Hello,

We sell low-priced household goods and want to add a small rechargeable robot vacuum cleaner, made for us under contract. It is for people in small flats with hard floors who will not install an app or read a manual. They press one button, see a light, and it wanders about and frees itself from walls and chair legs. Price decides the sale. This is the cheapest class of the trade, at 200,000 a year.

The body should be no more than 260 mm across and 65 mm high, so that it goes under sofas, and weigh no more than 500 g. It should clean a path at least 230 mm wide at 0.2 m/s or more, and pass 1 mm steps between tiles. It must pick up dust, hair and fine sand, and if possible 2 mm crumbs, and hold 30 g of dirt.

We need an hour of running per charge. It charges within six hours from our standard 5 V micro-USB lead, whose plug grip is up to 10.6 x 8.5 mm. Customers empty it without tools, and change worn sweeping parts with a household screwdriver. Our thin dust cloth (0.5 mm) should fix underneath without tools.

People will lean on it: allow 100 N on the top. Allow 50 N on the suction opening when someone grabs it from below. Hair will jam it, and it must survive that. It has to pass EN 60335-2-2.

The factory is a normal small-appliance maker. It has a toolroom, presses, plastics moulding and extrusion, turning, painting, printing and assembly lines. Its suppliers cover castings, springs, wire, textiles, foam, rubber, electronics, motors, cells and fasteners.

Please send us a design that we can tool up.

Regards,
Product buying

## Design

**What floor, hand and price ask for**

The lowest price rules out sensors and software for finding its way, so the machine has to steer itself mechanically. The loads in use are tiny: 500 g is 4.9 N. The hard cases are a hand of 100 N on the top and a motor stalled by hair. The body becomes 235 mm across and 55 mm high, 56.6 mm over the button.

**Leaving a wall without electronics**

The usual answer is two wheel motors with a bumper, switches and a controller. It steers well, but needs two gearboxes and a program. I choose one driven turret at the front edge, with two free wheels behind. An upright spindle drives both turret wheels, which are fast on one axle. While they grip, they hold their heading. When the body is blocked they slip, and the reaction to the spindle's torque turns the turret until it pulls another way. It can turn endlessly because no wire enters it.

The turret stands 136.5 mm ahead of the rear axles. With the centre of mass estimated 6 mm behind the middle, it carries 35/136.5 = 26% of the weight. At 500 g that is 1.3 N. With tyre friction of 0.8 and an 8.5 mm wheel radius, the wheels slip at 8.6 mN·m, or 4.3 mN·m at the spindle. At 475 g it is 4.1 mN·m. I estimate the turret's own friction at 1.1 mN·m greased and 2.7 dry, so it should still turn. Its two bearings, the neck in the gear case and the spindle's socket in the lid, are about 19 mm apart to keep that friction low.

**A narrow mouth and two brushes**

A mouth 230 mm wide and 8 mm deep at 3 m/s needs 5.5 l/s, over four times what I expect from one small fan motor. Instead, two side brushes sweep inward to a mouth about 62 x 8 mm inside. At an estimated 1.25 l/s this gives 3 m/s in the mouth and about 4.4 m/s in the narrower chimney above. The brushes stand 75 mm to each side, and their tips run at 55 mm radius, so they sweep 2 x (75 + 55) = 260 mm.

**One motor for wheels and brushes**

A motor for each brush would add two motors and two reductions. One 130-size motor does it all. At 9,500 rpm and 1 mN·m, stages of 4:1, 3:1 and 1.5:1 give 18:1 at the spindle. A further 2:1 at the axle gives 264 rpm, which on 17 mm wheels is 0.23 m/s.

From the spindle, idlers run in two arms to a 3:1 brush gear. The 72 mm between pitch circles takes either three idlers of 48 teeth or four of 36. One odd and one even row turn the brushes in opposite senses, at 176 rpm.

The spindle has 1 x 18 x 0.75 = 13.5 mN·m. Slipping wheels take 4.3. The brushes, at an estimated 6 mN·m each, take 2 each. That makes 8.3, and the rest covers losses in the idlers.

The gears are moulded acetal in a nylon case, an unlike pair that wears slowly. Most have module 0.5. The last mesh sees the stalled motor: 3.7 x 18 x 0.75 = 50 mN·m, or 21 N at 2.4 mm radius. I give it module 0.6. Loaded at the tip, a crown tooth then bears 45 MPa and a pinion tooth 54 MPa, near enough to acetal's yield of about 65 MPa that the stall must be short. The board therefore switches off both motors within a second when either draws about 1 A.

**Air, dirt and bin**

A second 130 motor turns a 42 mm open impeller. At 10,500 rpm its tips run at 23 m/s, and I count on some 200 Pa, at most 300 Pa with a clogged filter. Dirt rises through the nozzle and over the chimney's rim into the bin. Air leaves through a fleece filter, a foam gasket and a grille to the fan, then through slots in the rear wall.

The bin is moulded in PP, which suits its spring latches. It measures 142 x 66 x 33 mm inside. Less the chimney and the filter's clean side, about a quarter of a litre remains. It stands in a tub moulded into the shell, which keeps fingers and dirt away from gears and wiring.

**What carries a leaning hand**

Base, shell and top cover are ABS mouldings with walls of 1 to 1.6 mm. At 200,000 a year tools pay, and one moulding can carry bosses, cradles and ducts that would otherwise be separate pieces. The cover lies on the shell's deck, and six screws at the rim and four in the bin's bay tie shell to base.

A hand straight over the turret is hardest on the drive. The floor pushes the gearbox up, so the body hangs on the four case screws, about 44 N on each front one. Over 3.9 mm of full 2.6 mm thread that is 1.4 MPa. Each wheel takes 50 N at 4.1 mm from the middle of its bearing. The 2 mm steel axle sees 50 x 4.1 / 0.785 = 260 MPa, which cold-worked low-carbon steel should stand. With the hand over one wheel alone it is twice that, 520 MPa, and such an axle may bend. So it is made of medium-carbon steel, and the fastener supplier heads it and heat-treats it like a 10.9 screw, to a yield of about 900 MPa.

The 50 N on the mouth goes into one nozzle screw and two wing screws. A wing screw has 2.5 mm of full thread in its post, so even 100 N on one of them gives only 5.8 MPa of shear, where ABS bears about 20. The nozzle screw has more thread.

**Cell, board and leads**

One protected 18650 cell of 2,000 mAh gives 2/1.1 = 1.82 h at 1.1 A, and 1.6/1.1 = 1.45 h once it has aged to 80%. One of 1,200 mAh would give 1.09 h when new and fall short with age. The cell lies in a cradle with one foam pad on top and one at its end, which takes up lengths of 68 to 70.5 mm. Charging at 0.5 A takes four hours and some tapering. The wall's opening is 12 x 9.2 mm, so the plug's grip passes through to the socket on the board.

The button is 15 mm behind the rear axles. At 475 g the robot tips at 4.66 x 35/15 = 10.9 N, against about 2 N to press the switch. A 3 mm LED beside the switch shines up into the clear button while the motors are on. Three keyed plugs connect cell and motors. The drive motor's leads run low on the base, away from the gears.

**Building and servicing**

The turret's neck goes up through the thrust washer and gear case, and a collar locks it. The spindle drops in with its cluster, and its pinion is pressed on from below before the axle closes the way. With gears, motor and lid on, wheel set and turret cover follow. Gearbox, blower, cell and board go onto the base from above, then the shell.

The user pulls off the cover, pinches two latches and lifts the bin. Each brush hangs on one screw. A steel disc on a magnet clamps the dust cloth.

**Against the brief**

- Size: met by the body, 235 mm across and 56.6 mm high. The soft bristles reach about 29 mm past its rim.
- Mass: estimated at 475 g, to be weighed.
- Path: met in width, 260 mm swept. How clean it is left is to be tested.
- Speed: 0.23 m/s calculated, to be tested.
- 1 mm steps: met on clearance. The lowest rigid point, under the turret, is 1.6 mm above the floor. Traction is to be tested. Square on, the rear wheels need 3.5 x 0.39 = 1.4 N to climb from rest, and the tyres pull 0.8 x 1.2 = 1.0 N, so the robot depends on its run-up. If that fails, weight must move forward until the turret carries a third.
- Dust, hair and fine sand: to be tested.
- 2 mm crumbs: missed. I expect the air to leave them on the floor. Lifting them takes a stronger fan motor and more current: is that worth its price to you?
- 30 g of dirt: to be tested; fluff may fill the bin sooner.
- Freeing itself: to be tested, also with dry bearings.
- One button with a light: met.
- One hour: calculated, 1.82 h with a new cell and 1.45 h with an aged one, to be tested.
- Charging in six hours: calculated, to be tested. The plug's grip fits.
- Emptying and brush change: met.
- Dust cloth: the fixing needs no tools; its hold through 0.5 mm is to be tested.
- 100 N: to be tested. Right over one drive wheel the axle holds by calculation, with 2 x 260 = 520 MPa against a yield of about 900 MPa. A hand there also tilts the turret, so its neck, collar and spindle are to be tested with the axle. Over the bin the cover sinks 0.3 mm and then rests on the bin's lid.
- 50 N: screws met by calculation, 5.8 MPa even with 100 N on one, against about 20; the nozzle itself is to be tested.
- Jamming and EN 60335-2-2: to be tested.
- Price: not costed. Pieces, tools and edge sensors have to be priced before you order tools.

The robot has no edge sensor and will fall down stairs, where it may hit someone. Infrared sensors round the base's rim must make the board stop both motors at an edge; their number and the stopping distance in every direction have to be tested, and they add to the price. The model that follows still lacks them: safety on stairs is missed, and the robot can't be released before they are in.

The low price leaves some weak spots. The robot has no suspension, its route is random, and its suction is low. These stay open until tests show enough grip, coverage and pick-up, and the choice of fan motor waits for your answer.

design.py (build123d, millimetres) builds the pieces and their assembly, and ends with product, the parts list, where each made piece names the folder of its shop programs. Part 1 of 3:

FILE: design.py
"""Bump-and-go sweeping robot: a swivelling drive turret, two side brushes, a blower and a lift-out bin. Its front is toward -y."""
import math
from functools import cache

from build123d import *


# Mouldings
WALL = 1.2
DRAFT = 1
RIB_DRAFT = 0.5
PLAY, GEAR_PLAY = 0.2, 0.15  # running fits; the gears' bores and the turret's bearings are greased
GRIP, PINION_GRIP = 0.06, 0.03  # press fits; the two small pinions stretch by only 1.5%, and the knurl drives them
LEAD_IN = 0.3
ADD, CUT, KEEP = Mode.ADD, Mode.SUBTRACT, Mode.INTERSECT
CENTRE = ((0, 0),)
SIDES = (-1, 1)

# Thread-forming screws
SCREW_D, SCREW_L = 2.6, 8
SMALL_SCREW_D, SMALL_SCREW_L = 2.2, 6.5
PILOT_D, SMALL_PILOT_D, CLEAR_D = 2.1, 1.75, 2.9
BOSS_D = 5.8

# Body
BODY_R = 117.5
HEIGHT = 55
BASE_Z, BASE_T = 7, 1.3  # underside above the floor, and its wall
FLOOR_Z = BASE_Z + BASE_T
SEAM_Z = 13  # base meets shell
RIM_T, RIM_EDGE, BEVEL_W, BEVEL_H = 1.6, 1.2, 2.8, 1.5
RIM_SCREWS = [(s * x, y) for x, y in ((52, -95), (110, -2), (54, 94)) for s in SIDES]
WELL_D, WELL_Z = 5.5, 12  # screw wells, and where the heads bear
POST_Z = WELL_Z + BASE_T  # the shell's posts stand here
NOTCH_ANGLES, NOTCH_W, NOTCH_DEPTH = (-12, 192), 10.5, 4
GUIDE_ANGLES = (12, 45, 135, 168, 230, 310)  # ribs that line the shell up with the rim
SLIT_AT, SLIT_W, SLIT_L = (-30.5, -22.5), 1.5, 8
DISC_AT, DISC_D, DISC_T = (0, 51), 9.5, 0.5  # a steel keeper: a mop cloth is clamped between it and the magnet
MAGNET_D, MAGNET_T = 6, 2
MAGNET_Z = BASE_Z - MAGNET_T
DISC_BOSS_D, DISC_BOSS_Z = 9, MAGNET_Z + PLAY  # the magnet stands proud of its boss
DIMPLE_AT, DIMPLE_D, DIMPLE_DEPTH = (0, 39.5), 4.5, 0.5

# Shell and top cover
SHELL_T, DECK_T, SHELL_DRAFT = 1.2, 1, 1.5
LEDGE_Z = 46.5  # the step that the cover's skirt stands over
DECK_Z = HEIGHT - WALL
CEILING_Z = DECK_Z - DECK_T
WAIST_R = BODY_R - (LEDGE_Z - SEAM_Z) * math.tan(math.radians(SHELL_DRAFT))
NECK_R, SHOULDER = 114.2, 2.4
COVER_EDGE = 5
POST_CORE_D = 4.1
CLIPS = [(s * x, y) for x, y in ((78, -68), (76, 72)) for s in SIDES]  # the cover's flat split clips snap through sockets in the deck, and let go at about 18 N in all
CLIP_W, CLIP_THROAT, CLIP_SLOT, CLIP_BEAD, CLIP_Z = 3, 3.2, 1.16, 0.24, DECK_Z - 7  # each leg bends 0.3 over its bead
GROOVE_W, GROOVE_DEPTH = 10, 4  # finger grooves, at their upper end
VENTS, VENT_W, VENT_H, VENT_PITCH = 8, 3.4, 7.6, 4.6
USB_OPENING = (12, 9.2)  # the grip of a USB micro-B plug, 10.6 x 8.5 at most, passes through the wall

# Turret
TURRET_AT, TURRET_ANGLE = (0, -95.5), -23
TURRET_WELL_D, COLLAR_D, COLLAR_Z = 39.8, 42, 5.5
TURRET_D, TURRET_W = 30, 20
TURRET_Z, ROOF_Z = 4, 16.2  # underside of the cover, top of the carrier
DRIVE_WHEEL_D, DRIVE_WHEEL_W, DRIVE_TRACK = 17, 4, 27
WHEEL_SEAT_D, WHEEL_BEAD, TYRE_BORE = 12.6, 0.5, 12  # the tyre is stretched by 5%
WHEEL_RIBS, WHEEL_RIB_W, WHEEL_RIB_H = 12, 0.8, 0.25  # they bite into the tyre
AXLE_Z, AXLE_L = DRIVE_WHEEL_D / 2, 31
HUMP_X, HUMP_W, HUMP_Z = 1.5, 11.2, 1.6  # the hump that covers the crown
WINDOW_Y, WINDOW_L, WINDOW_W = 8.5, 7, 3
HOOK_W, BARB = 6, 0.6
DOWEL_AT, DOWEL_D = (7.4, -7.7), 2
TURRET_NECK_D, JOURNAL_Z = 5.9, 19.3  # the neck bears in the sleeve only up to here; the turret's upper bearing is the spindle's socket in the lid
NECK_WAIST_D, NECK_END_D, NECK_BORE, NECK_STEP_Z, NECK_TOP_Z = 5.3, 4.5, 2.1, 23, 25.3
RETAINER_D, NECK_BEAD, NECK_BEAD_Z = 8.4, 0.1, 24.4
WASHER = (6, 12, 0.5)  # DIN 988

# Brushes
ARM_ANGLE, ARM_L = 29.5, 86
BRUSH_ANGLES = {-1: -19, 1: -8}
RECESS_D, RECESS_TOP_D, RECESS_Z = 45, 38, 14
HUB_D, DOME_D, HUB_Z, HUB_RIM_Z, HUB_TOP_Z = 28, 21.5, 2.6, 3.6, 12.5
HUB_SEAT_Z, SQUARE, SQUARE_Z, SQUARE_TOP_Z = 5, 4.4, 6.2, 11
TUFTS, TUFT_D, TUFT_Z, TUFT_DIP, TUFT_DEPTH = 4, 2.6, 6.9, 15, 6
SHEAF_D, SHEAF_PITCH = 0.44, 0.52  # a tuft's filaments, drawn in nineteen sheaves
TUFT_BEND = ((26, 3.9, 1.6), (38, 2.1, 2.7), (55, 1.4, 4.4))  # radius, height and spread as the floor bends it
BRUSH_SHAFT_D, SLEEVE_D = 7, 9.8

# Suction mouth
MOUTH_Y, MOUTH_L, MOUTH_W, MOUTH_BOW, MOUTH_T = -3, 66, 12, 2, 2
MOUTH_Z, GUIDE_Z, WING_Z, NOZZLE_TOP_Z = 3, 10.5, 13.8, 23
THROAT, NOZZLE_TAPER = 3.25, 12.5  # the passage narrows to so far inside the mouth's outline; the outside is a cone that leads the bin home
WING_SCREWS, WING_W, WING_T = [(s * 38.5, MOUTH_Y + MOUTH_BOW / 2) for s in SIDES], 7, 1.2
MOUTH_RIBS, MOUTH_RIB_PITCH = 3, 21
NOZZLE_SCREW_AT, NOZZLE_WELL_D = (0, 14), 6

# Rear wheels
REAR_AT = [(s * 89, 41) for s in SIDES]
REAR_D, REAR_W, REAR_CROWN, REAR_HUB_L = 29, 9, 1, 13.6
REAR_Z = REAR_D / 2
POCKET_W, POCKET_L, POCKET_Z = 15, 34, 30.5
REAR_AXLE_D, REAR_AXLE_L = 3, 24
SLOT_L, SLOT_W = 25, 4.4
LIP_GAP, LIP_Z = 2.3, 13.2  # the axle bears in the pocket's walls and snaps past the lips of four tongues
TONGUE_X, TONGUE_W, TONGUE_T = 9.7, 2, 1

# Gears, module 0.5: 18:1 at the spindle, 36:1 at the wheels, 54:1 at the brushes
MODULE, PRESSURE_ANGLE, BACKLASH, FACE = 0.5, 20, 0.08, 2.5
PINION_SHIFT = 0.2
MOTOR_TEETH, CROWN_TEETH, FIRST_TEETH, MIDDLE_TEETH, SECOND_TEETH, SPINDLE_TEETH = 8, 32, 14, 42, 20, 30
PINION_TEETH, AXLE_TEETH = 8, 16
AXLE_MODULE, AXLE_SHIFT, AXLE_FLARE = 0.6, 0.4, 2.5  # the coarser last mesh bears the stalled motor: 21 N and 45 MPa on a tooth
AXLE_TOOTH_Z = (-3.25, -2.4, -2.05)  # root, pitch plane and tip of the axle crown's teeth, from the spindle's axis
AXLE_TOOTH = {4: (0.6, 0.3, 0.2), 4.6: (0.6, 0.3, 0.2), 5.6: (0.97, 0.36, 0.13)}  # radius: half widths at those three heights
CROWN_PLAY = 0.08  # behind the axle crown's hub, which the teeth push against the carrier
TAKE_OFF_TEETH, BRUSH_TEETH = 14, 42
IDLERS = {-1: (3, 48), 1: (4, 36)}  # count and teeth in each arm; the odd one turns its brush the other way
CROWN_ROOT, CROWN_TIP = (0.54, 0.55), (0.17, 0.4)  # half width of a crown tooth, and its distance from the pitch plane
SHAFT_D, GEAR_HUB_D = 2, 4.4
GEAR_RECESS, GATE_R = 0.7, 3.5  # how deep a web lies, and how far out a gear is gated whose hub ends at a seat or socket
SHOULDER_D, SHOULDER_T, BLIND_T = 3.2, 0.5, 0.8  # a gear is pressed home on its shaft's headed shoulder, or on the floor of its blind bore
LOW_Z, MID_Z, TOP_Z = 26, 29.3, 32.2  # undersides of the three levels of gears
SPINDLE_Z, SPINDLE_L, PINION_Z, PINION_TOP_Z = 12, 26, 12.9, 14.8
TAKE_OFF_Z, CLUSTER_Z, AXLE_CROWN_X = NECK_TOP_Z + 0.1 + SHOULDER_T, MID_Z - 0.2, -SHOULDER_T / 2  # where the gears meet their shoulders
GEAR_SHAFT_L, IDLER_PIN_L = 16, 8
SPINDLE_PHASE = 1  # where the spindle's first tooth stands

# Gearbox, about the turret's axis
CASE_Z, SPLIT_Z, TOWER_Z = 20.8, 30.2, 38.2
CASE_FLOOR_Z = CASE_Z + WALL
AXLE_SHOULDER, SPINDLE_SHOULDER, GEAR_SHAFT_SHOULDER = AXLE_L / 2 + AXLE_CROWN_X, TAKE_OFF_Z - SHOULDER_T - SPINDLE_Z, CLUSTER_Z - SHOULDER_T - CASE_FLOOR_Z  # from each shaft's first end
FOOT_T, CASE_RIB_H = 2, 2
ARM_W, TOWER_W, TOWER_FRONT = 26.6, 23.4, 9.5  # inside
MOTOR_EAR_X, MOTOR_EAR_Y = 17.5, 54  # the two screws beside the motor stand off the lid's tower, so that head and driver pass it
MIDDLE_Y = MODULE * (SECOND_TEETH + SPINDLE_TEETH) / 2
CROWN_Y = MIDDLE_Y + MODULE * (FIRST_TEETH + MIDDLE_TEETH) / 2
MOTOR_Y, MOTOR_PINION_L, MOTOR_HUB_L = CROWN_Y + 14.5, 2.8, 2.6

# 130 motor
MOTOR_D, MOTOR_FLATS, MOTOR_L, MOTOR_CAP = 20.1, 15.1, 25, 5
MOTOR_BOSS_D, MOTOR_BOSS_H, MOTOR_SHAFT_L = 6.1, 1.6, 9
TAB_X, TAB_L = 6.6, 3

# Blower
FAN_AT = (22, 77)
IMPELLER_D, VANES, EYE_D = 42, 10, 20
DUCT_Z, SCROLL_TOP_Z = 13.8, 22.9
SCROLL_FLOOR_Z, FAN_MOTOR_Z = DUCT_Z + WALL, SCROLL_TOP_Z + WALL
VOLUTE = ((130, 22.5), (456, 28.5))  # angle and radius at the tongue and at the outlet
EXHAUST_W, SCROLL_END_R = 38, 115.5
SCROLL_SCREWS = [(52.5, 61), (-7, 78), (43.5, 101.5), (-26, 106)]  # the last holds the lid down beside the board's rear post, against the push of the charging plug
PORT_AT, PORT_L, PORT_W, PORT_SLOTS, PORT_BAR = (28, 37.7), 44, 7, 9, 1  # a grille keeps things out of the fan
GASKET_T, GASKET_W, SQUEEZE = 3, 3, 0.9

# Bin, 0.3 litre, and its bay: a tub in the shell, screwed to the base
BIN_AT, BIN_L, BIN_W, BIN_CORNER, BIN_T = (0, 12), 144, 68, 10, 1
BAY_T, BAY_DRAFT, BAY_Z = 1, 2.5, SCROLL_FLOOR_Z
BAY_FLOOR_Z = BAY_Z + BAY_T
SPRUES, SPRUE_D = [(-26, 9), (40, -14)], 3  # the shell is gated behind and before the mouth; the sprues' stubs stay under the bay
BAY_SCREWS = [(PORT_AT[0] + s * 29.5, 31) for s in SIDES]
BIN_Z, BIN_LID_Z = BAY_FLOOR_Z + GASKET_T - SQUEEZE, DECK_Z - 0.3
BIN_FLOOR_Z, BIN_RIM_Z = BIN_Z + BIN_T, BIN_LID_Z - BIN_T
CHIMNEY_Z, SEATS = 40, [(s * 52, -14) for s in SIDES]
SOCKET_GROW = 0.15 - (BIN_Z - WING_Z) * math.tan(math.radians(NOZZLE_TAPER))  # the chimney's foot fits the nozzle's cone
CATCH_AT, CATCH_W, CATCH_OUT, CATCH_BARB, CATCH_Z = (0, 4), 12, 1.2, 1.3, 41  # the lid's catches, off centre
KEY_AT, KEY_W = (-30, BIN_AT[1] - BIN_W / 2), 6  # the lid fits one way round only
BIN_LID_L, BIN_LID_W = BIN_L + 2 * (CATCH_OUT + 0.15 + WALL), BIN_W + 2 * (0.15 + WALL)
BAY_L, BAY_W = BIN_LID_L + 2.1, BIN_LID_W + 1.1
LATCH_Y, LATCH_W, LATCH_T, LATCH_BARB = 28, 10, 1.9, 1.15  # two spring latches hold the bin down against the gasket's 6 to 15 N
LATCH_ROOT_X, LATCH_ROOT_T, LATCH_ROOT_Z, LATCH_X, KEEPER_Z = 73.4, 3, 20, 78.7, 45
DISH_L, DISH_W, DISH_Z = 16, 17, KEEPER_Z + WALL  # a finger dish beside each latch; its floor is the keeper
GRIP_AT, GRIP_L, GRIP_W, GRIP_Z = (0, 15), 44, 20, 44  # finger wells in the lid
FILTER_Y, FILTER_L, FILTER_H, FRAME_T, FLEECE_T = 31, 65.6, BIN_RIM_Z - BIN_FLOOR_Z - PLAY, 1.6, 1
FRAME_BORDER, PULL_L = 3.5, 7
PULL_AT = (0, FILTER_H / 2 - FRAME_BORDER + 0.8)  # the filter's pull tab, on its frame
FILTER_GROOVE, NUB_BITE, NUB_H = FRAME_T + FLEECE_T + 0.1, 0.4, 20  # a nub on each front rail presses into the fleece

# Cell, board and button
CELL_AT, CELL_Z, CELL_D, CELL_L = (-44, 63), 21.2, 18.6, 69  # protected 18650
CRADLE_D, CRADLE_PITCH = 19.2, 44  # for protected cells up to 19 across
PAD_L, PAD_W, PAD_T, PAD_SQUEEZE = 16, 8, 4, 1.2  # one foam pad lies on the cell; a second, at its end, takes up lengths of 68 to 70.5
PAD_Z = CELL_Z + CELL_D / 2 - PAD_SQUEEZE
END_PAD_AT, END_PAD_Z = (CELL_AT[0] - CELL_L / 2 - PAD_T + PAD_SQUEEZE, CELL_AT[1] + 2.5), CELL_Z - 2
BOARD_AT, BOARD_Z, BOARD_T = (0, 82), 35, 1.6
BOARD_CORNERS = [(-9, -32), (9.5, -32), (9.5, 32), (-12, 32), (-22, 27), (-22, -19)]
BOARD_TOP_Z = BOARD_Z + BOARD_T
BOARD_HOLES, BOARD_HOLE_D = [(4.5, -17), (-14, 23)], 2.9
SWITCH_AT, USB_AT = (0, -26), (0, 29.3)  # on the board; the switch is only 15 behind the rear axles, so that a finger doesn't tip the robot
JST_PH, JST_XH = (2, 2, 5.9, 4.5, 6, 8, 0.75), (3, 2.5, 9.9, 5.75, 7, 9.8, 0.95)  # pins, pitch, length, width, height, height with the plug, hole
SOCKETS = {"drive": ((-18, 8), JST_PH), "cell": ((-17.5, -6), JST_XH), "fan": ((5.5, 8), JST_PH)}  # on the board, each with pin 1 to the rear
SWITCH_W, SWITCH_H, STEM, STEM_H, STROKE, SWITCH_LOCK, SWITCH_PINS = 8.5, 8.2, 3.3, 12.5, 2.5, 1.5, (2.5, 5)
USB_W, USB_L, USB_H, USB_FRONT = 7.5, 5, 2.6, 3.4  # USB micro-B
USB_LEGS = [(s * x, y) for x, y in ((2.5, -1.46), (3.5, 1.24)) for s in SIDES]
LAMP_AT, LAMP_D, LAMP_H, LAMP_LEGS = (6.8, -26), 3, 5.3, [(0, s * 1.27) for s in SIDES]  # an LED beside the switch shines up into the clear button
BUTTON_AT, BUTTON_D, BUTTON_PROUD = (BOARD_AT[0] + SWITCH_AT[0], BOARD_AT[1] + SWITCH_AT[1]), 11, 1.6
BUTTON_FLANGE_D, BUTTON_FLANGE_Z = 13.2, CEILING_Z - 0.5
STEM_FLOAT = 0.8  # the button is guided by the shell and only rests on the stem, which may stand so far aside
BOARD_REST_AT = (-17, 83)  # a post under the board takes the push on the plugs
LEAD_D, LEAD_X, LEAD_RISE_X, LEAD_BEND = 1.2, -46, -26.5, 4


def polar(r, angle, about=(0, 0)):
    return about[0] + r * math.cos(math.radians(angle)), about[1] + r * math.sin(math.radians(angle))


def on_arm(side, along, across=0.0, about=(0, 0)):
    """A place on one arm of the gearbox: so far out from the spindle, and so far behind the arm's middle line."""
    x, y = polar(across, ARM_ANGLE + 90, polar(along, ARM_ANGLE))
    return about[0] + side * x, about[1] + y


def idler_places(side, about=(0, 0)):
    count, z = IDLERS[side]
    return [on_arm(side, MODULE * (TAKE_OFF_TEETH + z) / 2 + k * MODULE * z, 0, about) for k in range(count)]


def moved(places, by):
    return [(x + by[0], y + by[1]) for x, y in places]


BRUSH_AT = {s: on_arm(s, ARM_L, 0, TURRET_AT) for s in SIDES}
EARS = [p for s in SIDES for p in (on_arm(s, 32, -16.2), on_arm(s, ARM_L + 16.2), (s * MOTOR_EAR_X, MOTOR_EAR_Y))]  # screws of the gearbox lid
FEET = [on_arm(s, along, across) for s in SIDES for along, across in ((19, -18.5), (62, 18.5))]  # screws of the gearbox


# Outlines
def rect(length, width, places=CENTRE, corner=0.0):
    with BuildSketch() as outline:
        with Locations(*places):
            RectangleRounded(length, width, corner) if corner else Rectangle(length, width)
    return outline.sketch


def radial(r0, r1, width, angles, corner=0.0):
    """Rectangles that point outward from the middle, from one radius to another."""
    return rect(r1 - r0, width, [Rot(0, 0, a) * Pos((r0 + r1) / 2, 0) for a in angles], corner)


def mouth(grow=0.0):
    """The suction mouth: straight behind, bowed in front, with round ends."""
    half, back, front = MOUTH_L / 2, MOUTH_Y + MOUTH_W / 2, MOUTH_Y - MOUTH_W / 2
    with BuildSketch() as outline:
        with BuildLine():
            Polyline((-half, front + MOUTH_BOW), (-half, back), (half, back), (half, front + MOUTH_BOW))
            ThreePointArc((half, front + MOUTH_BOW), (0, front), (-half, front + MOUTH_BOW))
        make_face()
        fillet(outline.vertices(), MOUTH_W / 3 + 0.5)
        if grow:
            offset(amount=grow, mode=Mode.REPLACE)
    return outline.sketch


def can(grow=0.0):
    """Section of the 130 motor."""
    with BuildSketch() as outline:
        Circle(MOTOR_D / 2 + grow)
        Rectangle(2 * MOTOR_D, MOTOR_FLATS + 2 * grow, mode=KEEP)
    return outline.sketch


def turret_plan(grow=0.0):
    with BuildSketch() as outline:
        Circle(TURRET_D / 2 + grow)
        Rectangle(TURRET_W + 2 * grow, 2 * TURRET_D, mode=KEEP)
        fillet(outline.vertices(), 2 + grow)
    return outline.sketch


def tower_plan(grow=0.0):
    """The middle of the gearbox, round the reduction gears and the motor."""
    front, back = -TOWER_FRONT - grow, MOTOR_Y + MOTOR_L + 0.1 + grow
    with BuildSketch() as outline:
        with Locations((0, (front + back) / 2)):
            Rectangle(TOWER_W + 2 * grow, back - front)
        fillet(outline.vertices().group_by(Axis.Y)[0], 9 + grow)
        fillet(outline.vertices().group_by(Axis.Y)[-1], 1 + grow)
    return outline.sketch


def gearbox_plan(grow=0.0):
    with BuildSketch() as outline:
        add(tower_plan(grow))
        for side in SIDES:
            with Locations(on_arm(side, (ARM_L + ARM_W / 2) / 2)):
                SlotCenterToCenter(ARM_L - ARM_W / 2, ARM_W + 2 * grow, rotation=side * ARM_ANGLE)
        fillet([v for v in outline.vertices() if abs(abs(v.X) - TOWER_W / 2 - grow) < 0.01 and ARM_W / 2 < v.Y < MOTOR_Y], 3 - grow)
    return outline.sketch


def volute(grow=0.0):
    """Inside of the scroll: a spiral from the tongue round to the outlet, which runs to the rear wall."""
    (a0, r0), (a1, r1) = VOLUTE
    spiral = [polar(r0 + (r1 - r0) * k / 8, a0 + (a1 - a0) * k / 8, FAN_AT) for k in range(9)]
    with BuildSketch() as outline:
        with BuildLine():
            for k in range(0, 8, 2):
                ThreePointArc(*spiral[k : k + 3])
            Polyline(spiral[-1], (spiral[-1][0], BODY_R + 5), (-EXHAUST_W / 2, BODY_R + 5), (-EXHAUST_W / 2, spiral[0][1] + 6), spiral[0])
        make_face()
        for corner, r in ((spiral[0], 0.8), (spiral[-1], 2), ((-EXHAUST_W / 2, spiral[0][1] + 6), 5)):
            fillet(outline.vertices().sort_by_distance((*corner, 0))[0], r)
        if grow:
            offset(amount=grow, kind=Kind.INTERSECTION, mode=Mode.REPLACE)
            Circle(SCROLL_END_R, mode=KEEP)
    return outline.sketch


def duct(grow=0.0):
    """The passage on the base from the bin's port to the fan's eye."""
    front, back = PORT_AT[1] - PORT_W / 2 - 1 - grow, FAN_AT[1] + EYE_D / 2 + 3 + grow
    wide, narrow = PORT_L / 2 + 1.5 + grow, EYE_D / 2 + 5 + grow
    with BuildSketch() as outline:
        Polygon((PORT_AT[0] - wide, front), (PORT_AT[0] + wide, front), (PORT_AT[0] + wide, front + PORT_W + 2 + grow), (FAN_AT[0] + narrow, back), (FAN_AT[0] - narrow, back), align=None)
        fillet(outline.vertices().group_by(Axis.Y)[0], 2 + grow)
        fillet(outline.vertices().group_by(Axis.Y)[-1], 13 + grow)
    return outline.sketch


def port(grow=0.0):
    return rect(PORT_L + 2 * grow, PORT_W + 2 * grow, [PORT_AT], 2 + grow)


def bay_plan(grow=0.0):
    return rect(BAY_L + 2 * grow, BAY_W + 2 * grow, [BIN_AT], BIN_CORNER + 2 + grow)


def dishes(grow=0.0):
    """The two finger dishes, open toward the bay."""
    return rect(DISH_L + 4 + 2 * grow, DISH_W + 2 * grow, [(s * (BAY_L / 2 + DISH_L / 2 - 2), LATCH_Y) for s in SIDES], 2 + grow)


def clip_sockets(grow=0.0):
    return rect(CLIP_W + 1 + 2 * grow, CLIP_THROAT + 2 * grow, CLIPS, 0.3 + grow)


def scroll_lugs(d):
    with BuildSketch() as outline:
        for at in SCROLL_SCREWS:
            inward = Vector(at) + (Vector(FAN_AT) - Vector(at)).normalized() * 6
            SlotCenterPoint((Vector(at) + inward) / 2, at, d)
    return outline.sketch


@cache
def teeth(count, shift=0.0, module=MODULE, flare=0.0):
    """Involute spur teeth, the first on +x; the tips are shortened so that small pinions run free. flare: degrees by which each flank spreads toward the root."""
    angle, pitch_r = math.radians(PRESSURE_ANGLE), module * count / 2
    base_r, root_r, tip_r = pitch_r * math.cos(angle), pitch_r - module * (1.25 - shift), pitch_r + module * (0.9 + shift / 2)
    thick = module * (math.pi / 2 + 2 * shift * math.tan(angle)) - BACKLASH / 2

    def flank(r, middle, side):
        roll = math.acos(min(1, base_r / r))
        return polar(r, middle + side * math.degrees(thick / 2 / pitch_r + math.tan(angle) - angle - math.tan(roll) + roll) + side * flare * (r < base_r))

    start_r, edges = max(base_r, root_r), []
    for k in range(count):
        middle = k * 360 / count
        for side in SIDES:
            edges.append(Edge.make_three_point_arc(*(flank(r, middle, side) for r in (start_r, (start_r + tip_r) / 2, tip_r))))
            if start_r > root_r:
                edges.append(Edge.make_line(flank(root_r, middle, side), flank(start_r, middle, side)))
        edges.append(Edge.make_three_point_arc(flank(tip_r, middle, -1), polar(tip_r, middle), flank(tip_r, middle, 1)))
        edges.append(Edge.make_three_point_arc(flank(root_r, middle, 1), polar(root_r, middle + 180 / count), flank(root_r, middle + 360 / count, -1)))
    face = Face(Wire(edges))
    return face if face.normal_at().Z > 0 else -face


# Features: each adds to, or cuts from, the piece that is being built
def prism(outline, z0, z1, taper=DRAFT, mode=ADD):
    """The outline at z0, drawn to z1; it narrows that way by the taper."""
    start, solids = Plane((0, 0, z0), z_dir=(0, 0, z1 - z0)), []
    for face in outline.faces():
        solid = Solid.extrude(Pos(0, 0, z0) * face, (0, 0, z1 - z0))
        solids.append(solid.draft(solid.faces().filter_by(Plane.XY, reverse=True), start, taper) if taper else solid)
    add(solids, mode=mode)


def turned(profile, places=CENTRE, mode=ADD):
    """A profile of (r, z) or (r, z, fillet) corners, revolved about z."""
    with BuildPart() as drawn:
        with BuildSketch(Plane.XZ) as section:
            corners = [p[:2] for p in profile]
            clockwise = sum(a[0] * b[1] - a[1] * b[0] for a, b in zip(corners, corners[1:] + corners[:1])) < 0
            Polygon(*(corners[::-1] if clockwise else corners), align=None)
            for p in profile:
                if len(p) > 2:
                    fillet(section.vertices().sort_by_distance((*p[:2], 0))[0], p[2])
        revolve(axis=Axis.Z)
    with Locations(*places):
        add(drawn.part, mode=mode)


def peg(d, z0, z1, places=CENTRE, taper=DRAFT, mode=ADD):
    """A round boss or cored hole, d across at z0; it narrows toward z1 by the taper."""
    turned([(0, z0), (d / 2, z0), (d / 2 - abs(z1 - z0) * math.tan(math.radians(taper)), z1), (0, z1)], places, mode)


def bore(d, z0, z1, places=CENTRE, lead=LEAD_IN, taper=0.0):
    """A hole from its chamfered mouth at z0 to z1."""
    end_r = d / 2 - abs(z1 - z0) * math.tan(math.radians(taper))
    turned([(0, z0), (d / 2 + lead, z0), (d / 2, z0 + math.copysign(lead, z1 - z0)), (end_r, z1), (0, z1)], places, CUT)


def across(profile, x0, x1, places=CENTRE, mode=ADD):
    """A profile of (y, z) corners, drawn along x."""
    with BuildPart() as drawn:
        with BuildSketch(Plane.YZ.offset(x0)):
            Polygon(*profile, align=None)
        extrude(amount=x1 - x0, dir=(1, 0, 0))
    with Locations(*places):
        add(drawn.part, mode=mode)


def rod(d, origin, way, length, mode=CUT):
    add(Solid.make_cylinder(d / 2, length, Plane(origin, z_dir=way)), mode=mode)


def both(half):
    """A profile from its right half."""
    return [*half, *((-y, z) for y, z in reversed(half))]


def webbed_gear(count, z, hub_d):
    """A rim of teeth on a web in the middle."""
    prism(teeth(count), z, z + FACE, 0)
    rim_r = MODULE * (count / 2 - 1.25) - WALL
    for face, floor in ((z, z + GEAR_RECESS), (z + FACE, z + FACE - GEAR_RECESS)):
        turned([(hub_d / 2, face), (rim_r, face), (rim_r - LEAD_IN, floor), (hub_d / 2 + LEAD_IN, floor)], mode=CUT)


def gate_lobe(web_z, end_z):
    """A lobe on a gear's hub, level with its end. It takes the gate, whose vestige then stands outside the hub's seat or socket."""
    prism(radial(GEAR_HUB_D / 2 - LEAD_IN, GATE_R + WALL / 2, WALL, [0], LEAD_IN), web_z, end_z)


def crown_gear(count, pitch_z):
    """A disc with teeth that stand up from its face."""
    pitch_r, root_z = MODULE * count / 2, pitch_z - CROWN_ROOT[1]
    peg(2 * pitch_r + 1.4, root_z - WALL, root_z, taper=0)
    across(both([(CROWN_ROOT[0], root_z), (CROWN_TIP[0], pitch_z + CROWN_TIP[1])]), pitch_r - 0.2, pitch_r + 0.65, [Rot(0, 0, k * 360 / count) for k in range(count)])


# Housing
def make_base():
    pocket_top = POCKET_Z + WALL
    with BuildPart() as base:
        turned([(0, BASE_Z), (BODY_R - BEVEL_W, BASE_Z), (BODY_R - 0.15, BASE_Z + BEVEL_H, RIM_EDGE), (BODY_R, SEAM_Z), (0, SEAM_Z)])
        turned([(0, SEAM_Z), (BODY_R - RIM_T, SEAM_Z), (BODY_R - RIM_T - 0.12, FLOOR_Z + 0.9), (BODY_R - BEVEL_W - 0.5, FLOOR_Z), (0, FLOOR_Z)], mode=CUT)
        prism(radial(BODY_R - 5, BODY_R - 1.4, WALL, GUIDE_ANGLES), FLOOR_Z, SEAM_Z + 2.5)
        # Finger notches
        prism(radial(BODY_R - NOTCH_DEPTH - BASE_T, BODY_R - 1.1, NOTCH_W + 2 * BASE_T, NOTCH_ANGLES), FLOOR_Z, SEAM_Z)
        prism(radial(BODY_R - NOTCH_DEPTH, BODY_R + 3, NOTCH_W, NOTCH_ANGLES, 0.8), BASE_Z - 1, SEAM_Z + 1, mode=CUT)
        # Turret well, with a collar below and a web to the rim
        turned([(0, FLOOR_Z), (COLLAR_D / 2 + 0.1, FLOOR_Z), (COLLAR_D / 2, COLLAR_Z, 0.6), (0, COLLAR_Z)], [TURRET_AT])
        peg(COLLAR_D + 0.2, FLOOR_Z, SEAM_Z, [TURRET_AT])
        prism(radial(BODY_R - 5.5, BODY_R - 1.2, 22, [-90]), FLOOR_Z, SEAM_Z)
        peg(TURRET_WELL_D, COLLAR_Z, SEAM_Z, [TURRET_AT], mode=CUT)
        # Brush recesses
        turned([(0, BASE_Z + 0.5), (RECESS_D / 2 + 1.05, BASE_Z + 0.5), (RECESS_TOP_D / 2 + 0.7, RECESS_Z + WALL, 2), (0, RECESS_Z + WALL)], BRUSH_AT.values())
        turned([(0, BASE_Z), (RECESS_D / 2, BASE_Z), (RECESS_TOP_D / 2, RECESS_Z, 1), (0, RECESS_Z)], BRUSH_AT.values(), CUT)
        bore(SLEEVE_D + 0.8, RECESS_Z + WALL, RECESS_Z, BRUSH_AT.values())
        # Rear wheel pockets, and the slots that the axles snap into
        prism(rect(POCKET_W + 2 * WALL, POCKET_L + 2 * WALL, REAR_AT, 1.5), FLOOR_Z, pocket_top, RIB_DRAFT)
        prism(rect(POCKET_W, POCKET_L, REAR_AT), BASE_Z, POCKET_Z, RIB_DRAFT, CUT)
        ends, end_x, tongue_top = [Pos(x, y) * Rot(0, 0, a) for x, y in REAR_AT for a in (0, 180)], SLOT_L / 2, LIP_Z + 1
        across(both([(SLOT_W / 2 - 0.25 + TONGUE_T, FLOOR_Z), (REAR_AXLE_D / 2 + 0.85, tongue_top)]), TONGUE_X, TONGUE_X + TONGUE_W, ends)
        across(both([(LIP_GAP / 2, LIP_Z), ((REAR_AXLE_D + PLAY) / 2, LIP_Z + 0.7), ((REAR_AXLE_D + PLAY) / 2 + 0.02, tongue_top)]), TONGUE_X, TONGUE_X + TONGUE_W, ends, CUT)
        add(axle_slots(), mode=CUT)
        across([(end_x, FLOOR_Z), (end_x + WALL + 0.1, FLOOR_Z), (end_x + WALL - 0.1, REAR_Z + 1), (end_x, REAR_Z + 1), (end_x - 0.1, LIP_Z)], -1.1, 1.1, [p * Rot(0, 0, -90) for p in ends])  # end stops
        # Screw wells, each with a socket for the shell's post
        peg(WELL_D + 2 * WALL + 0.3, FLOOR_Z, POST_Z + WALL, RIM_SCREWS)
        peg(WELL_D, BASE_Z, WELL_Z, RIM_SCREWS, mode=CUT)
        bore(BOSS_D, POST_Z + WALL, POST_Z, RIM_SCREWS)
        peg(NOZZLE_WELL_D + 2 * WALL, FLOOR_Z, GUIDE_Z, [NOZZLE_SCREW_AT])
        peg(NOZZLE_WELL_D, BASE_Z, GUIDE_Z - WALL, [NOZZLE_SCREW_AT], mode=CUT)
        peg(CLEAR_D, BASE_Z, POST_Z, [*RIM_SCREWS, NOZZLE_SCREW_AT], 0, CUT)
        # Opening for the nozzle
        prism(mouth(0.3 + WALL), FLOOR_Z, GUIDE_Z)
        prism(mouth(0.3), GUIDE_Z, BASE_Z, mode=CUT)
        prism(rect(SLIT_W, SLIT_L, [SLIT_AT], 0.6), BASE_Z, FLOOR_Z, mode=CUT)
        # Boss of the magnet, and the dimple before it
        turned([(0, BASE_Z), (DISC_BOSS_D / 2 + 0.05, BASE_Z), (DISC_BOSS_D / 2, DISC_BOSS_Z, 0.3), (0, DISC_BOSS_Z)], [DISC_AT])
        bore(MAGNET_D - GRIP, DISC_BOSS_Z, BASE_Z, [DISC_AT], 0.2)
        peg(DIMPLE_D + 2, FLOOR_Z, FLOOR_Z + DIMPLE_DEPTH, [DIMPLE_AT], 60)
        peg(DIMPLE_D, BASE_Z, BASE_Z + DIMPLE_DEPTH, [DIMPLE_AT], 50, CUT)
        # Posts that the bay's floor is screwed to, through the nozzle's wings and the scroll's plate
        for places, top in ((WING_SCREWS, WING_Z), (BAY_SCREWS, DUCT_Z)):
            peg(BOSS_D - 0.6, FLOOR_Z, top, places)
            bore(SMALL_PILOT_D, top, FLOOR_Z, places, taper=RIB_DRAFT)
        # Posts of gearbox and scroll
        for places, top in ((moved(FEET, TURRET_AT), CASE_Z), (SCROLL_SCREWS, SCROLL_TOP_Z)):
            peg(BOSS_D, FLOOR_Z, top, places)
            bore(PILOT_D, top, FLOOR_Z + 1, places, taper=RIB_DRAFT)
        # Air duct, and the ribs that carry board and scroll
        for size in ((5.5, BASE_T), (BASE_T, 5.5)):
            prism(rect(*size, [BOARD_REST_AT]), FLOOR_Z, BOARD_Z, RIB_DRAFT)
        prism(duct(WALL), FLOOR_Z, DUCT_Z)
        prism(duct(), DUCT_Z, FLOOR_Z, mode=CUT)
        prism(rect(WALL, 8, [(s * EXHAUST_W / 2, SCROLL_END_R - 9.5) for s in SIDES]), FLOOR_Z, DUCT_Z)
        # Cradle and end stops of the cell, and forks that pinch the drive motor's leads
        prism(rect(WALL + 0.1, CRADLE_D + 3, moved([(s * CRADLE_PITCH / 2, 0) for s in SIDES], CELL_AT)), FLOOR_Z, CELL_Z - 1, RIB_DRAFT)
        rod(CRADLE_D, (CELL_AT[0] - CELL_L / 2, CELL_AT[1], CELL_Z + (CRADLE_D - CELL_D) / 2), (1, 0, 0), CELL_L)
        for at, angle, top in (((CELL_AT[0] + CELL_L / 2, CELL_AT[1]), 270, CELL_Z - 3), (END_PAD_AT, 90, END_PAD_Z + PAD_L / 2 + 1.2)):
            stop = Pos(*at) * Rot(0, 0, angle)
            prism(stop * rect(PAD_W, 1.5, [(0, 0.68)]), FLOOR_Z, top, RIB_DRAFT)
            across([(-0.1, top - 1.4), (0.6, top), (-0.1, top)], -PAD_W / 2, PAD_W / 2, [stop], CUT)
            prism(stop * rect(WALL + 0.1, 3.5, [(0, 2.5)]), FLOOR_Z, top - 1.2, RIB_DRAFT)
        prism(rect(WALL, 5, [(LEAD_X + s * (LEAD_D + WALL / 2 - 0.1), y) for s in SIDES for y in (-10, 35)]), FLOOR_Z, FLOOR_Z + 4)
    return base.part


def axle_slots():
    """The way of the rear axles from below: to a saddle in each wall of the pocket, and beyond it to the lips."""
    seat, wall_x = (REAR_AXLE_D + 0.1) / 2, POCKET_W / 2 + WALL
    with BuildPart() as slots:
        across(both([(SLOT_W / 2, BASE_Z), (LIP_GAP / 2, LIP_Z)]), -SLOT_L / 2, SLOT_L / 2, REAR_AT)
        across(both([(SLOT_W / 2, BASE_Z), (seat, REAR_Z - 0.05)]), -wall_x, wall_x, REAR_AT)
        for x, y in REAR_AT:
            rod(2 * seat, (x - wall_x, y, REAR_Z - 0.05), (1, 0, 0), 2 * wall_x, ADD)
    return slots.part


def shell_room():
    """The hollow of the shell, round its posts, ribs, grooves and the bin's bay."""
    inner_r, under_ledge = NECK_R - SHELL_T, LEDGE_Z - SHELL_T
    with BuildPart() as room:
        turned([(0, SEAM_Z), (BODY_R - SHELL_T, SEAM_Z), (WAIST_R - SHELL_T, under_ledge, 0.5), (inner_r, under_ledge), (inner_r - 0.1, CEILING_Z - SHOULDER + 0.7), (inner_r - SHOULDER + 0.6, CEILING_Z), (0, CEILING_Z)])
        prism(radial(BODY_R - GROOVE_DEPTH - SHELL_T, BODY_R + 5, GROOVE_W + 2 * SHELL_T, NOTCH_ANGLES, 2.5), DECK_Z, SEAM_Z - 1, SHELL_DRAFT, CUT)
        turned([(0, POST_Z), (BOSS_D / 2 - 0.2, POST_Z), (BOSS_D / 2 + 0.3, CEILING_Z), (0, CEILING_Z)], RIM_SCREWS, CUT)
        for x, y in RIM_SCREWS:
            r, angle = math.hypot(x, y), math.degrees(math.atan2(y, x))
            prism(radial(r, BODY_R + 1, WALL + 0.3, [angle]), CEILING_Z, SEAM_Z + 6, RIB_DRAFT, CUT)
            if inner_r - r < BOSS_D / 2 + 1.5:
                prism(radial(r, BODY_R + 1, BOSS_D - 0.4, [angle]), CEILING_Z, under_ledge, mode=CUT)
        prism(bay_plan(BAY_T), DECK_Z, BAY_Z, BAY_DRAFT, CUT)
        prism(dishes(BAY_T), DECK_Z, KEEPER_Z, BAY_DRAFT, CUT)
        prism(clip_sockets(DECK_T), CLIP_Z, CEILING_Z, -BAY_DRAFT, CUT)
        prism(rect(PAD_L + 2, PAD_W + 2, [CELL_AT], 2), CEILING_Z, PAD_Z + PAD_T, mode=CUT)
        peg(MOTOR_BOSS_D + 3, CEILING_Z, FAN_MOTOR_Z + MOTOR_L + 0.1, [FAN_AT], mode=CUT)
        peg(MOTOR_BOSS_D + 0.6, FAN_MOTOR_Z + MOTOR_L + 0.1, CEILING_Z, [FAN_AT])
    return room.part


def rear_openings():
    """Exhaust slots and the charging socket's opening."""
    with BuildPart() as openings:
        with BuildSketch(Plane.XZ.offset(-BODY_R - 2)):
            with Locations((0, (SCROLL_FLOOR_Z + SCROLL_TOP_Z) / 2)):
                with GridLocations(VENT_PITCH, 0, VENTS, 1):
                    RectangleRounded(VENT_W, VENT_H, 0.6)
            with Locations((USB_AT[0], BOARD_TOP_Z + USB_H / 2)):
                RectangleRounded(*USB_OPENING, 1.2)
        extrude(amount=7)
    return openings.part


def latch_slots():
    """Room for the bin's latches in the ends of the bay, out to the keepers' edges."""
    with BuildPart() as slots:
        prism(rect(8, LATCH_W + 1.8, [(s * (LATCH_X + 0.15 - 4), LATCH_Y) for s in SIDES]), DISH_Z, BAY_FLOOR_Z, RIB_DRAFT)
    return slots.part


def make_shell():
    with BuildPart() as shell:
        turned([(0, SEAM_Z), (BODY_R, SEAM_Z), (WAIST_R, LEDGE_Z), (NECK_R, LEDGE_Z), (NECK_R - 0.1, DECK_Z - SHOULDER), (NECK_R - 0.1 - SHOULDER, DECK_Z), (0, DECK_Z)])
        add(shell_room(), mode=CUT)
        prism(radial(BODY_R - GROOVE_DEPTH, BODY_R + 5, GROOVE_W, NOTCH_ANGLES, 1.5), DECK_Z, SEAM_Z - 1, SHELL_DRAFT, CUT)
        # Posts, cored from above
        bore(PILOT_D, POST_Z, POST_Z + SCREW_L + 1, RIM_SCREWS, taper=RIB_DRAFT)
        peg(POST_CORE_D, DECK_Z, POST_Z + SCREW_L + 1, RIM_SCREWS, mode=CUT)
        # Sockets of the cover's clips, and the hollow over the cell's pad
        prism(clip_sockets(), CLIP_Z, DECK_Z, -BAY_DRAFT, CUT)
        prism(rect(PAD_L + 2 - 2 * DECK_T, PAD_W + 2 - 2 * DECK_T, [CELL_AT], 1), DECK_Z, PAD_Z + PAD_T + WALL, mode=CUT)
        # Bin bay, with seats at the front, and openings for nozzle, port and screws
        prism(bay_plan(), DECK_Z, BAY_FLOOR_Z, BAY_DRAFT, CUT)
        prism(dishes(), DECK_Z, DISH_Z, BAY_DRAFT, CUT)
        add(latch_slots(), mode=CUT)
        prism(rect(BAY_T, 8, SEATS), BAY_FLOOR_Z, BIN_Z)
        peg(SPRUE_D + 0.2, BAY_Z, SEAM_Z, SPRUES, 3)
        for opening in (mouth(0.1), port(GASKET_W + 0.6)):
            prism(opening, BAY_Z, BAY_FLOOR_Z, 0, CUT)
        peg(BOSS_D + 0.6, BAY_Z, BAY_FLOOR_Z, [NOZZLE_SCREW_AT], 0, CUT)
        peg(SMALL_SCREW_D + 0.4, BAY_Z, BAY_FLOOR_Z, [*WING_SCREWS, *BAY_SCREWS], 0, CUT)
        # Button, exhaust and charging socket
        bore(BUTTON_D + 0.4, CEILING_Z, DECK_Z, [BUTTON_AT])
        add(rear_openings(), mode=CUT)
    return shell.part


def make_top_cover():
    skirt_z, inner_r = LEDGE_Z + 0.3, WAIST_R - WALL
    neck, tip_z = CLIP_THROAT / 2 + 0.05, CLIP_Z - 2.3
    with BuildPart() as cover:
        turned([(0, HEIGHT), (WAIST_R - 0.15, HEIGHT, COVER_EDGE), (WAIST_R, skirt_z), (inner_r, skirt_z), (inner_r - 0.15, DECK_Z, COVER_EDGE - WALL), (0, DECK_Z)])
        with BuildPart():
            across(both([(neck + 0.07, DECK_Z), (neck, CLIP_Z), (neck + CLIP_BEAD, CLIP_Z - 0.4), (neck + CLIP_BEAD, CLIP_Z - 0.7), (neck - 0.35, tip_z)]), -CLIP_W, CLIP_W, CLIPS)
            prism(rect(CLIP_W, 2 * CLIP_THROAT, CLIPS), DECK_Z, tip_z, RIB_DRAFT, KEEP)
            prism(rect(2 * CLIP_W, CLIP_SLOT, CLIPS), tip_z, DECK_Z, RIB_DRAFT, CUT)
        bore(BUTTON_D + 1, HEIGHT, DECK_Z, [BUTTON_AT], 0.6)
    return cover.part


def make_button():
    top, flange, stem_top = HEIGHT + BUTTON_PROUD, BUTTON_FLANGE_Z, BOARD_TOP_Z + STEM_H
    r, cup = BUTTON_D / 2, STEM + 2 * STEM_FLOAT
    with BuildPart() as button:
        turned([(0, top), (r - 0.1, top, 0.8), (r, flange), (BUTTON_FLANGE_D / 2, flange), (BUTTON_FLANGE_D / 2, flange - WALL), (r - WALL, flange - WALL), (r - WALL - 0.1, top - WALL), (0, top - WALL)])
        # A cross of ribs stands on the stem; its four feet keep the button upright until the shell is on
        for size in ((cup + 2.2, WALL), (WALL, cup + 2.2)):
            prism(rect(*size), top - WALL, stem_top - 1.5, RIB_DRAFT)
        prism(rect(cup, cup), stem_top - 1.5, stem_top, mode=CUT)
    return button.part


def make_nozzle():
    narrowing = math.degrees(math.atan((THROAT - MOUTH_T) / (NOZZLE_TOP_Z - MOUTH_Z)))
    with BuildPart() as nozzle:
        prism(mouth(0.15), WING_Z, MOUTH_Z)
        fillet(nozzle.faces().sort_by(Axis.Z)[0].edges(), 0.6)
        prism(mouth(), WING_Z, NOZZLE_TOP_Z, NOZZLE_TAPER)
        # A wing at each end, and a web to the boss of the middle screw
        prism(rect(2 * WING_SCREWS[1][0] + WING_W, WING_W, [(0, WING_SCREWS[1][1])], WING_W / 2 - 0.1), WING_Z, WING_Z + WING_T, 0)
        peg(SMALL_SCREW_D + 0.4, WING_Z, WING_Z + WING_T, WING_SCREWS, 0, CUT)
        for boss_end, web_end in ((GUIDE_Z, GUIDE_Z + 0.5), (BIN_Z - 0.4, BAY_Z - PLAY)):
            peg(BOSS_D, WING_Z, boss_end, [NOZZLE_SCREW_AT])
            prism(rect(MOUTH_T, NOZZLE_SCREW_AT[1], [(0, NOZZLE_SCREW_AT[1] / 2)]), WING_Z, web_end)
        bore(PILOT_D, GUIDE_Z, BIN_Z, [NOZZLE_SCREW_AT], taper=RIB_DRAFT)
        prism(mouth(-MOUTH_T), MOUTH_Z, NOZZLE_TOP_Z, narrowing, CUT)
        with BuildPart():
            prism(rect(1.7, 2 * MOUTH_W, [((k - (MOUTH_RIBS - 1) / 2) * MOUTH_RIB_PITCH, MOUTH_Y) for k in range(MOUTH_RIBS)]), NOZZLE_TOP_Z, BASE_Z, RIB_DRAFT)
            prism(mouth(-MOUTH_T / 2), MOUTH_Z, NOZZLE_TOP_Z, 1.4 * narrowing, KEEP)
    return nozzle.part


def make_disc():
    with BuildPart() as disc:
        peg(DISC_D, 0, DISC_T, taper=0)
    return disc.part

# Rear wheels and brushes
def make_rear_wheel():
    r, half, hub_r = REAR_D / 2, REAR_W / 2, REAR_AXLE_D / 2 + 1.4
    with BuildPart() as wheel:
        with BuildSketch(Plane.XZ) as section:
            with BuildLine():
                inside = [(r - REAR_CROWN, half), (r - REAR_CROWN - 1.3, half), (r - REAR_CROWN - 1.5, 0.7), (hub_r + 0.2, 0.7), (hub_r - 0.3, REAR_HUB_L / 2), (0, REAR_HUB_L / 2)]
                Polyline(*inside, *((x, -z) for x, z in reversed(inside)))
                ThreePointArc((r - REAR_CROWN, -half), (r, 0), (r - REAR_CROWN, half))
            make_face()
            fillet([v for v in section.vertices() if abs(v.X - r + REAR_CROWN) < 0.01], 0.7)
            fillet([v for v in section.vertices() if abs(abs(v.Y) - 0.7) < 0.01], 0.5)
        revolve(axis=Axis.Z)
        for side in SIDES:
            bore(REAR_AXLE_D + PLAY + 0.1, side * REAR_HUB_L / 2, 0, lead=0.2, taper=RIB_DRAFT)
    return wheel.part


def tuft_holes():
    """Mouth and direction of each hole for a tuft."""
    dip = math.radians(TUFT_DIP)
    return [(Vector(*polar(HUB_D / 2, a), TUFT_Z), Vector(*polar(-math.cos(dip), a), math.sin(dip))) for a in range(0, 360, 360 // TUFTS)]


def make_brush_hub(drilled=True):
    r, dome_r, skin, eye, foot = HUB_D / 2, DOME_D / 2, 1.4, 1, HUB_RIM_Z + 0.7
    with BuildPart() as hub:
        with BuildSketch(Plane.XZ) as section:
            with BuildLine():
                ThreePointArc((eye, HUB_Z), (dome_r / 2, HUB_Z + 0.4), (dome_r, foot))
                Polyline((dome_r, foot), (dome_r + 0.7, HUB_RIM_Z), (r - 0.15, HUB_RIM_Z), (r, HUB_TOP_Z), (r - skin, HUB_TOP_Z), (r - skin - 0.15, foot + skin), (dome_r, foot + skin), (eye, HUB_Z + skin), (eye, HUB_Z))
            make_face()
            fillet(section.vertices().sort_by_distance((r, HUB_RIM_Z, 0))[0], 1.5)
        revolve(axis=Axis.Z)
        peg(SQUARE + 3.6, HUB_Z + 1, SQUARE_TOP_Z - 0.2)
        prism(radial(r - TUFT_DEPTH - 1.4, r - 0.6, TUFT_D + 1.8, range(0, 360, 360 // TUFTS)), HUB_RIM_Z + 1.2, SQUARE_TOP_Z, RIB_DRAFT)
        prism(rect(SQUARE + GEAR_PLAY, SQUARE + GEAR_PLAY, corner=0.3), SQUARE_TOP_Z, SQUARE_Z, RIB_DRAFT, CUT)
        peg(2 * SMALL_SCREW_D + 0.1, HUB_Z - 0.1, HUB_SEAT_Z, mode=CUT)
        peg(SMALL_SCREW_D + 0.3, HUB_SEAT_Z, SQUARE_Z, taper=0, mode=CUT)
        for at, way in tuft_holes() if drilled else ():
            rod(TUFT_D, at - way, way, TUFT_DEPTH + 1)
    return hub.part


def make_tuft():
    """A bundle of nylon filaments, about the hub's axis; it fans out where the floor bends it."""
    at, way = tuft_holes()[0]
    neck = Plane(at - way, x_dir=(0, 1, 0), z_dir=-way)
    sheaves = [(0, 0), *(polar(SHEAF_PITCH * r, a + first) for r, first in ((1, 11), (math.sqrt(3), 41), (2, 11)) for a in range(0, 360, 60))]
    with BuildPart() as tuft:
        rod(TUFT_D + 2 * GRIP, at - way * 1.5, way, TUFT_DEPTH + 1.5, ADD)
        strands = []
        for k, (y, z) in enumerate(sheaves):
            rings = [Wire.make_circle(SHEAF_D / 2, Plane(neck.from_local_coords((y, z)), x_dir=(0, 1, 0), z_dir=-way))]
            for r, height, spread in TUFT_BEND:
                trim = 0.6 * (k % 4) * (r == TUFT_BEND[-1][0])
                rings.append(Wire.make_circle(SHEAF_D / 2 + 0.01 * spread, Plane((r - trim, y * spread, height + z), x_dir=(0, 1, 0), z_dir=(1, 0, 0))))
            strands.append(Solid.make_loft(rings, ruled=True))
        add(strands)
    return tuft.part


# Turret, about its own axis, with the axle along x
def hook_windows():
    with BuildPart() as windows:
        prism(rect(WINDOW_L, WINDOW_W, [(0, s * WINDOW_Y) for s in SIDES]), TURRET_Z, ROOF_Z + PLAY, RIB_DRAFT)
    return windows.part


def make_carrier():
    hook_y = WINDOW_Y + WINDOW_W / 2
    with BuildPart() as carrier:
        prism(turret_plan(), AXLE_Z, ROOF_Z)
        prism(turret_plan(-WALL), AXLE_Z, ROOF_Z - WALL, mode=CUT)
        fillet(carrier.faces().filter_by(Plane.XY).sort_by(Axis.Z)[-2].edges(), 0.4)
        peg(TURRET_NECK_D, ROOF_Z, JOURNAL_Z, taper=RIB_DRAFT)
        turned([(0, JOURNAL_Z), (TURRET_NECK_D / 2 - 0.1, JOURNAL_Z), (NECK_WAIST_D / 2, JOURNAL_Z + 0.4), (NECK_WAIST_D / 2 - 0.03, NECK_STEP_Z), (0, NECK_STEP_Z)])
        end_r = NECK_END_D / 2
        turned([(0, NECK_STEP_Z), (end_r, NECK_STEP_Z), (end_r, NECK_BEAD_Z), (end_r + NECK_BEAD, NECK_BEAD_Z + 0.2), (end_r - LEAD_IN, NECK_TOP_Z), (0, NECK_TOP_Z)])  # a bead keeps the collar on
        bore(NECK_BORE, NECK_TOP_Z, ROOF_Z - WALL, lead=0.2)
        peg(DOWEL_D + 1.8, ROOF_Z - WALL, AXLE_Z, [DOWEL_AT])
        turned([(0, AXLE_Z), (DOWEL_D / 2, AXLE_Z), (DOWEL_D / 2, AXLE_Z - 2.5), (DOWEL_D / 2 - LEAD_IN, AXLE_Z - 2.8), (0, AXLE_Z - 2.8)], [DOWEL_AT])
        prism(rect(HOOK_W + 0.6, 2.2, [(0, s * (hook_y + 1.05)) for s in SIDES]), ROOF_Z - WALL, ROOF_Z, 0, CUT)
        rod(SHAFT_D + PLAY, (-TURRET_W, 0, AXLE_Z), (1, 0, 0), 2 * TURRET_W)
    return carrier.part


def make_turret_cover():
    hook_y, hook_top, floor = WINDOW_Y + WINDOW_W / 2, ROOF_Z + 2, TURRET_Z + WALL
    hump_l, hump_at = HUMP_X + TURRET_W / 2 - 0.3, [((HUMP_X - TURRET_W / 2 + 0.3) / 2, 0)]
    with BuildPart() as cover:
        prism(turret_plan(), AXLE_Z, TURRET_Z)
        fillet(cover.faces().sort_by(Axis.Z)[0].edges(), 0.2)
        prism(rect(hump_l, HUMP_W, hump_at, 1.5), TURRET_Z, HUMP_Z, 3)
        fillet(cover.faces().sort_by(Axis.Z)[0].edges(), 1.2)
        prism(turret_plan(-WALL), AXLE_Z, floor, mode=CUT)
        across(both([(HUMP_W / 2 - 0.7, floor), (HUMP_W / 2 - 1.2, TURRET_Z), (HUMP_W / 2 - 2.2, HUMP_Z + 1)]), WALL + 0.2 - TURRET_W / 2, HUMP_X - 1.1, mode=CUT)
        prism(rect(1.1, HUMP_W - 3, [(HUMP_X - 0.55, 0)]), floor, AXLE_Z)  # thrust rib of the crown
        # Snap hooks, each over its window
        prism(rect(HOOK_W, BARB + WALL, [(0, s * (hook_y + (WALL - BARB) / 2)) for s in SIDES]), floor, hook_top, RIB_DRAFT)
        across([(hook_y - BARB, ROOF_Z + 0.55), (hook_y + 0.3, hook_top), (hook_y - BARB, hook_top)], -HOOK_W, HOOK_W, [Rot(0, 0, a) for a in (0, 180)], CUT)
        add(hook_windows(), mode=CUT)
        peg(DOWEL_D + 2.4, floor, AXLE_Z, [DOWEL_AT])
        bore(DOWEL_D + 0.1, AXLE_Z, TURRET_Z, [DOWEL_AT], 0.2)
        rod(SHAFT_D + PLAY, (-TURRET_W, 0, AXLE_Z), (1, 0, 0), 2 * TURRET_W)
    return cover.part


def make_collar():
    with BuildPart() as collar:
        peg(RETAINER_D, NECK_STEP_Z, NECK_TOP_Z, taper=0)
        bore(NECK_END_D - GRIP, NECK_STEP_Z, NECK_TOP_Z, lead=0.2)
        peg(NECK_END_D + 2 * NECK_BEAD + 0.1, NECK_BEAD_Z, NECK_TOP_Z, taper=0, mode=CUT)
    return collar.part


def make_drive_wheel():
    r, half = WHEEL_SEAT_D / 2, DRIVE_WHEEL_W / 2 - 0.2
    side = [(r, half), (r - WALL, half), (r - WALL - 0.2, 0.6), (GEAR_HUB_D / 2 + 0.2, 0.6), (GEAR_HUB_D / 2, half + 0.2), (0, half + 0.2)]
    with BuildPart() as wheel:
        turned([(r + WHEEL_BEAD, 0.4), (r, 0.7), *side, *((x, -z) for x, z in reversed(side)), (r, -0.7), (r + WHEEL_BEAD, -0.4)])
        prism(radial(r - 0.5, r + WHEEL_RIB_H, WHEEL_RIB_W, range(0, 360, 360 // WHEEL_RIBS)), -half, half, 0)
        for way in SIDES:
            bore(SHAFT_D - GRIP, way * DRIVE_WHEEL_W / 2, 0, lead=0.2)
    return wheel.part


def make_tyre():
    r, half, inner = DRIVE_WHEEL_D / 2, DRIVE_WHEEL_W / 2, TYRE_BORE / 2
    side = [(inner + WHEEL_BEAD, 0.4), (inner, 0.7), (inner, half), (r, half, 1.6)]
    with BuildPart() as tyre:
        turned([*side, *((p[0], -p[1], *p[2:]) for p in reversed(side))])
    return tyre.part


def make_pin(d, length, edge=None):
    with BuildPart() as pin:
        peg(d, 0, length, taper=0)
        chamfer(pin.edges().filter_by(GeomType.CIRCLE), edge or d / 10)
    return pin.part


def make_shaft(length, shoulder):
    """A steel shaft; its headed shoulder begins so far from the first end."""
    with BuildPart() as shaft:
        add(make_pin(SHAFT_D, length))
        turned([(0, shoulder), (SHOULDER_D / 2, shoulder, 0.2), (SHOULDER_D / 2, shoulder + SHOULDER_T, 0.2), (0, shoulder + SHOULDER_T)])
    return shaft.part


def make_drive_axle():
    return make_shaft(AXLE_L, AXLE_SHOULDER)


def make_spindle():
    return make_shaft(SPINDLE_L, SPINDLE_SHOULDER)


def make_gear_shaft():
    return make_shaft(GEAR_SHAFT_L, GEAR_SHAFT_SHOULDER)


# Gears
def make_motor_pinion():  # only the plain hub grips the shaft; under the teeth it slips on
    end = MOTOR_PINION_L + MOTOR_HUB_L
    with BuildPart() as pinion:
        prism(teeth(MOTOR_TEETH, PINION_SHIFT), 0, MOTOR_PINION_L, 0)
        peg(GEAR_HUB_D, MOTOR_PINION_L, end)
        bore(SHAFT_D + 0.01, 0, MOTOR_PINION_L, lead=0.15)
        peg(SHAFT_D - PINION_GRIP, MOTOR_PINION_L, end - BLIND_T, taper=0, mode=CUT)
    return pinion.part


def make_spindle_pinion():
    with BuildPart() as pinion:
        prism(teeth(PINION_TEETH, AXLE_SHIFT, AXLE_MODULE, AXLE_FLARE), PINION_Z, PINION_TOP_Z, 0)
        peg(SHAFT_D + 2 * BLIND_T + 0.1, PINION_Z, SPINDLE_Z - BLIND_T)
        bore(SHAFT_D - PINION_GRIP, PINION_TOP_Z, SPINDLE_Z, lead=0.15)
    return pinion.part


def make_axle_crown():  # face teeth, tied at their inner ends to a raised middle; z = 0 is the spindle's axis
    back, (root_z, _, tip_z) = WALL + CROWN_PLAY - TURRET_W / 2, AXLE_TOOTH_Z
    sections = [Wire.make_polygon([(r, y, z) for y, z in both(list(zip(widths, AXLE_TOOTH_Z)))]) for r, widths in AXLE_TOOTH.items()]
    with BuildPart() as crown:
        peg(2 * max(AXLE_TOOTH) + 0.2, root_z - WALL, root_z, taper=0)
        peg(2 * min(AXLE_TOOTH) + 0.2, root_z, tip_z, taper=0)
        with PolarLocations(0, AXLE_TEETH):
            add(Solid.make_loft(sections, ruled=True))
        for end in (back, AXLE_CROWN_X):
            peg(GEAR_HUB_D, root_z, end)
        bore(SHAFT_D - GRIP, AXLE_CROWN_X, back, lead=0.15)
    return crown.part


def make_crown_cluster():
    pitch_z, top = SPLIT_Z - MODULE * (MOTOR_TEETH / 2 + PINION_SHIFT), TOP_Z + FACE + 0.3
    with BuildPart() as cluster:
        crown_gear(CROWN_TEETH, pitch_z)
        prism(teeth(FIRST_TEETH), pitch_z - CROWN_ROOT[1], top, 0)
        peg(SHOULDER_D + 2.2, pitch_z - WALL, LOW_Z)
        gate_lobe(pitch_z - WALL, LOW_Z)
        peg(SHOULDER_D + PLAY, LOW_Z, CLUSTER_Z, taper=RIB_DRAFT, mode=CUT)
        bore(SHAFT_D - GRIP, CLUSTER_Z, top, lead=0.15)
    return cluster.part
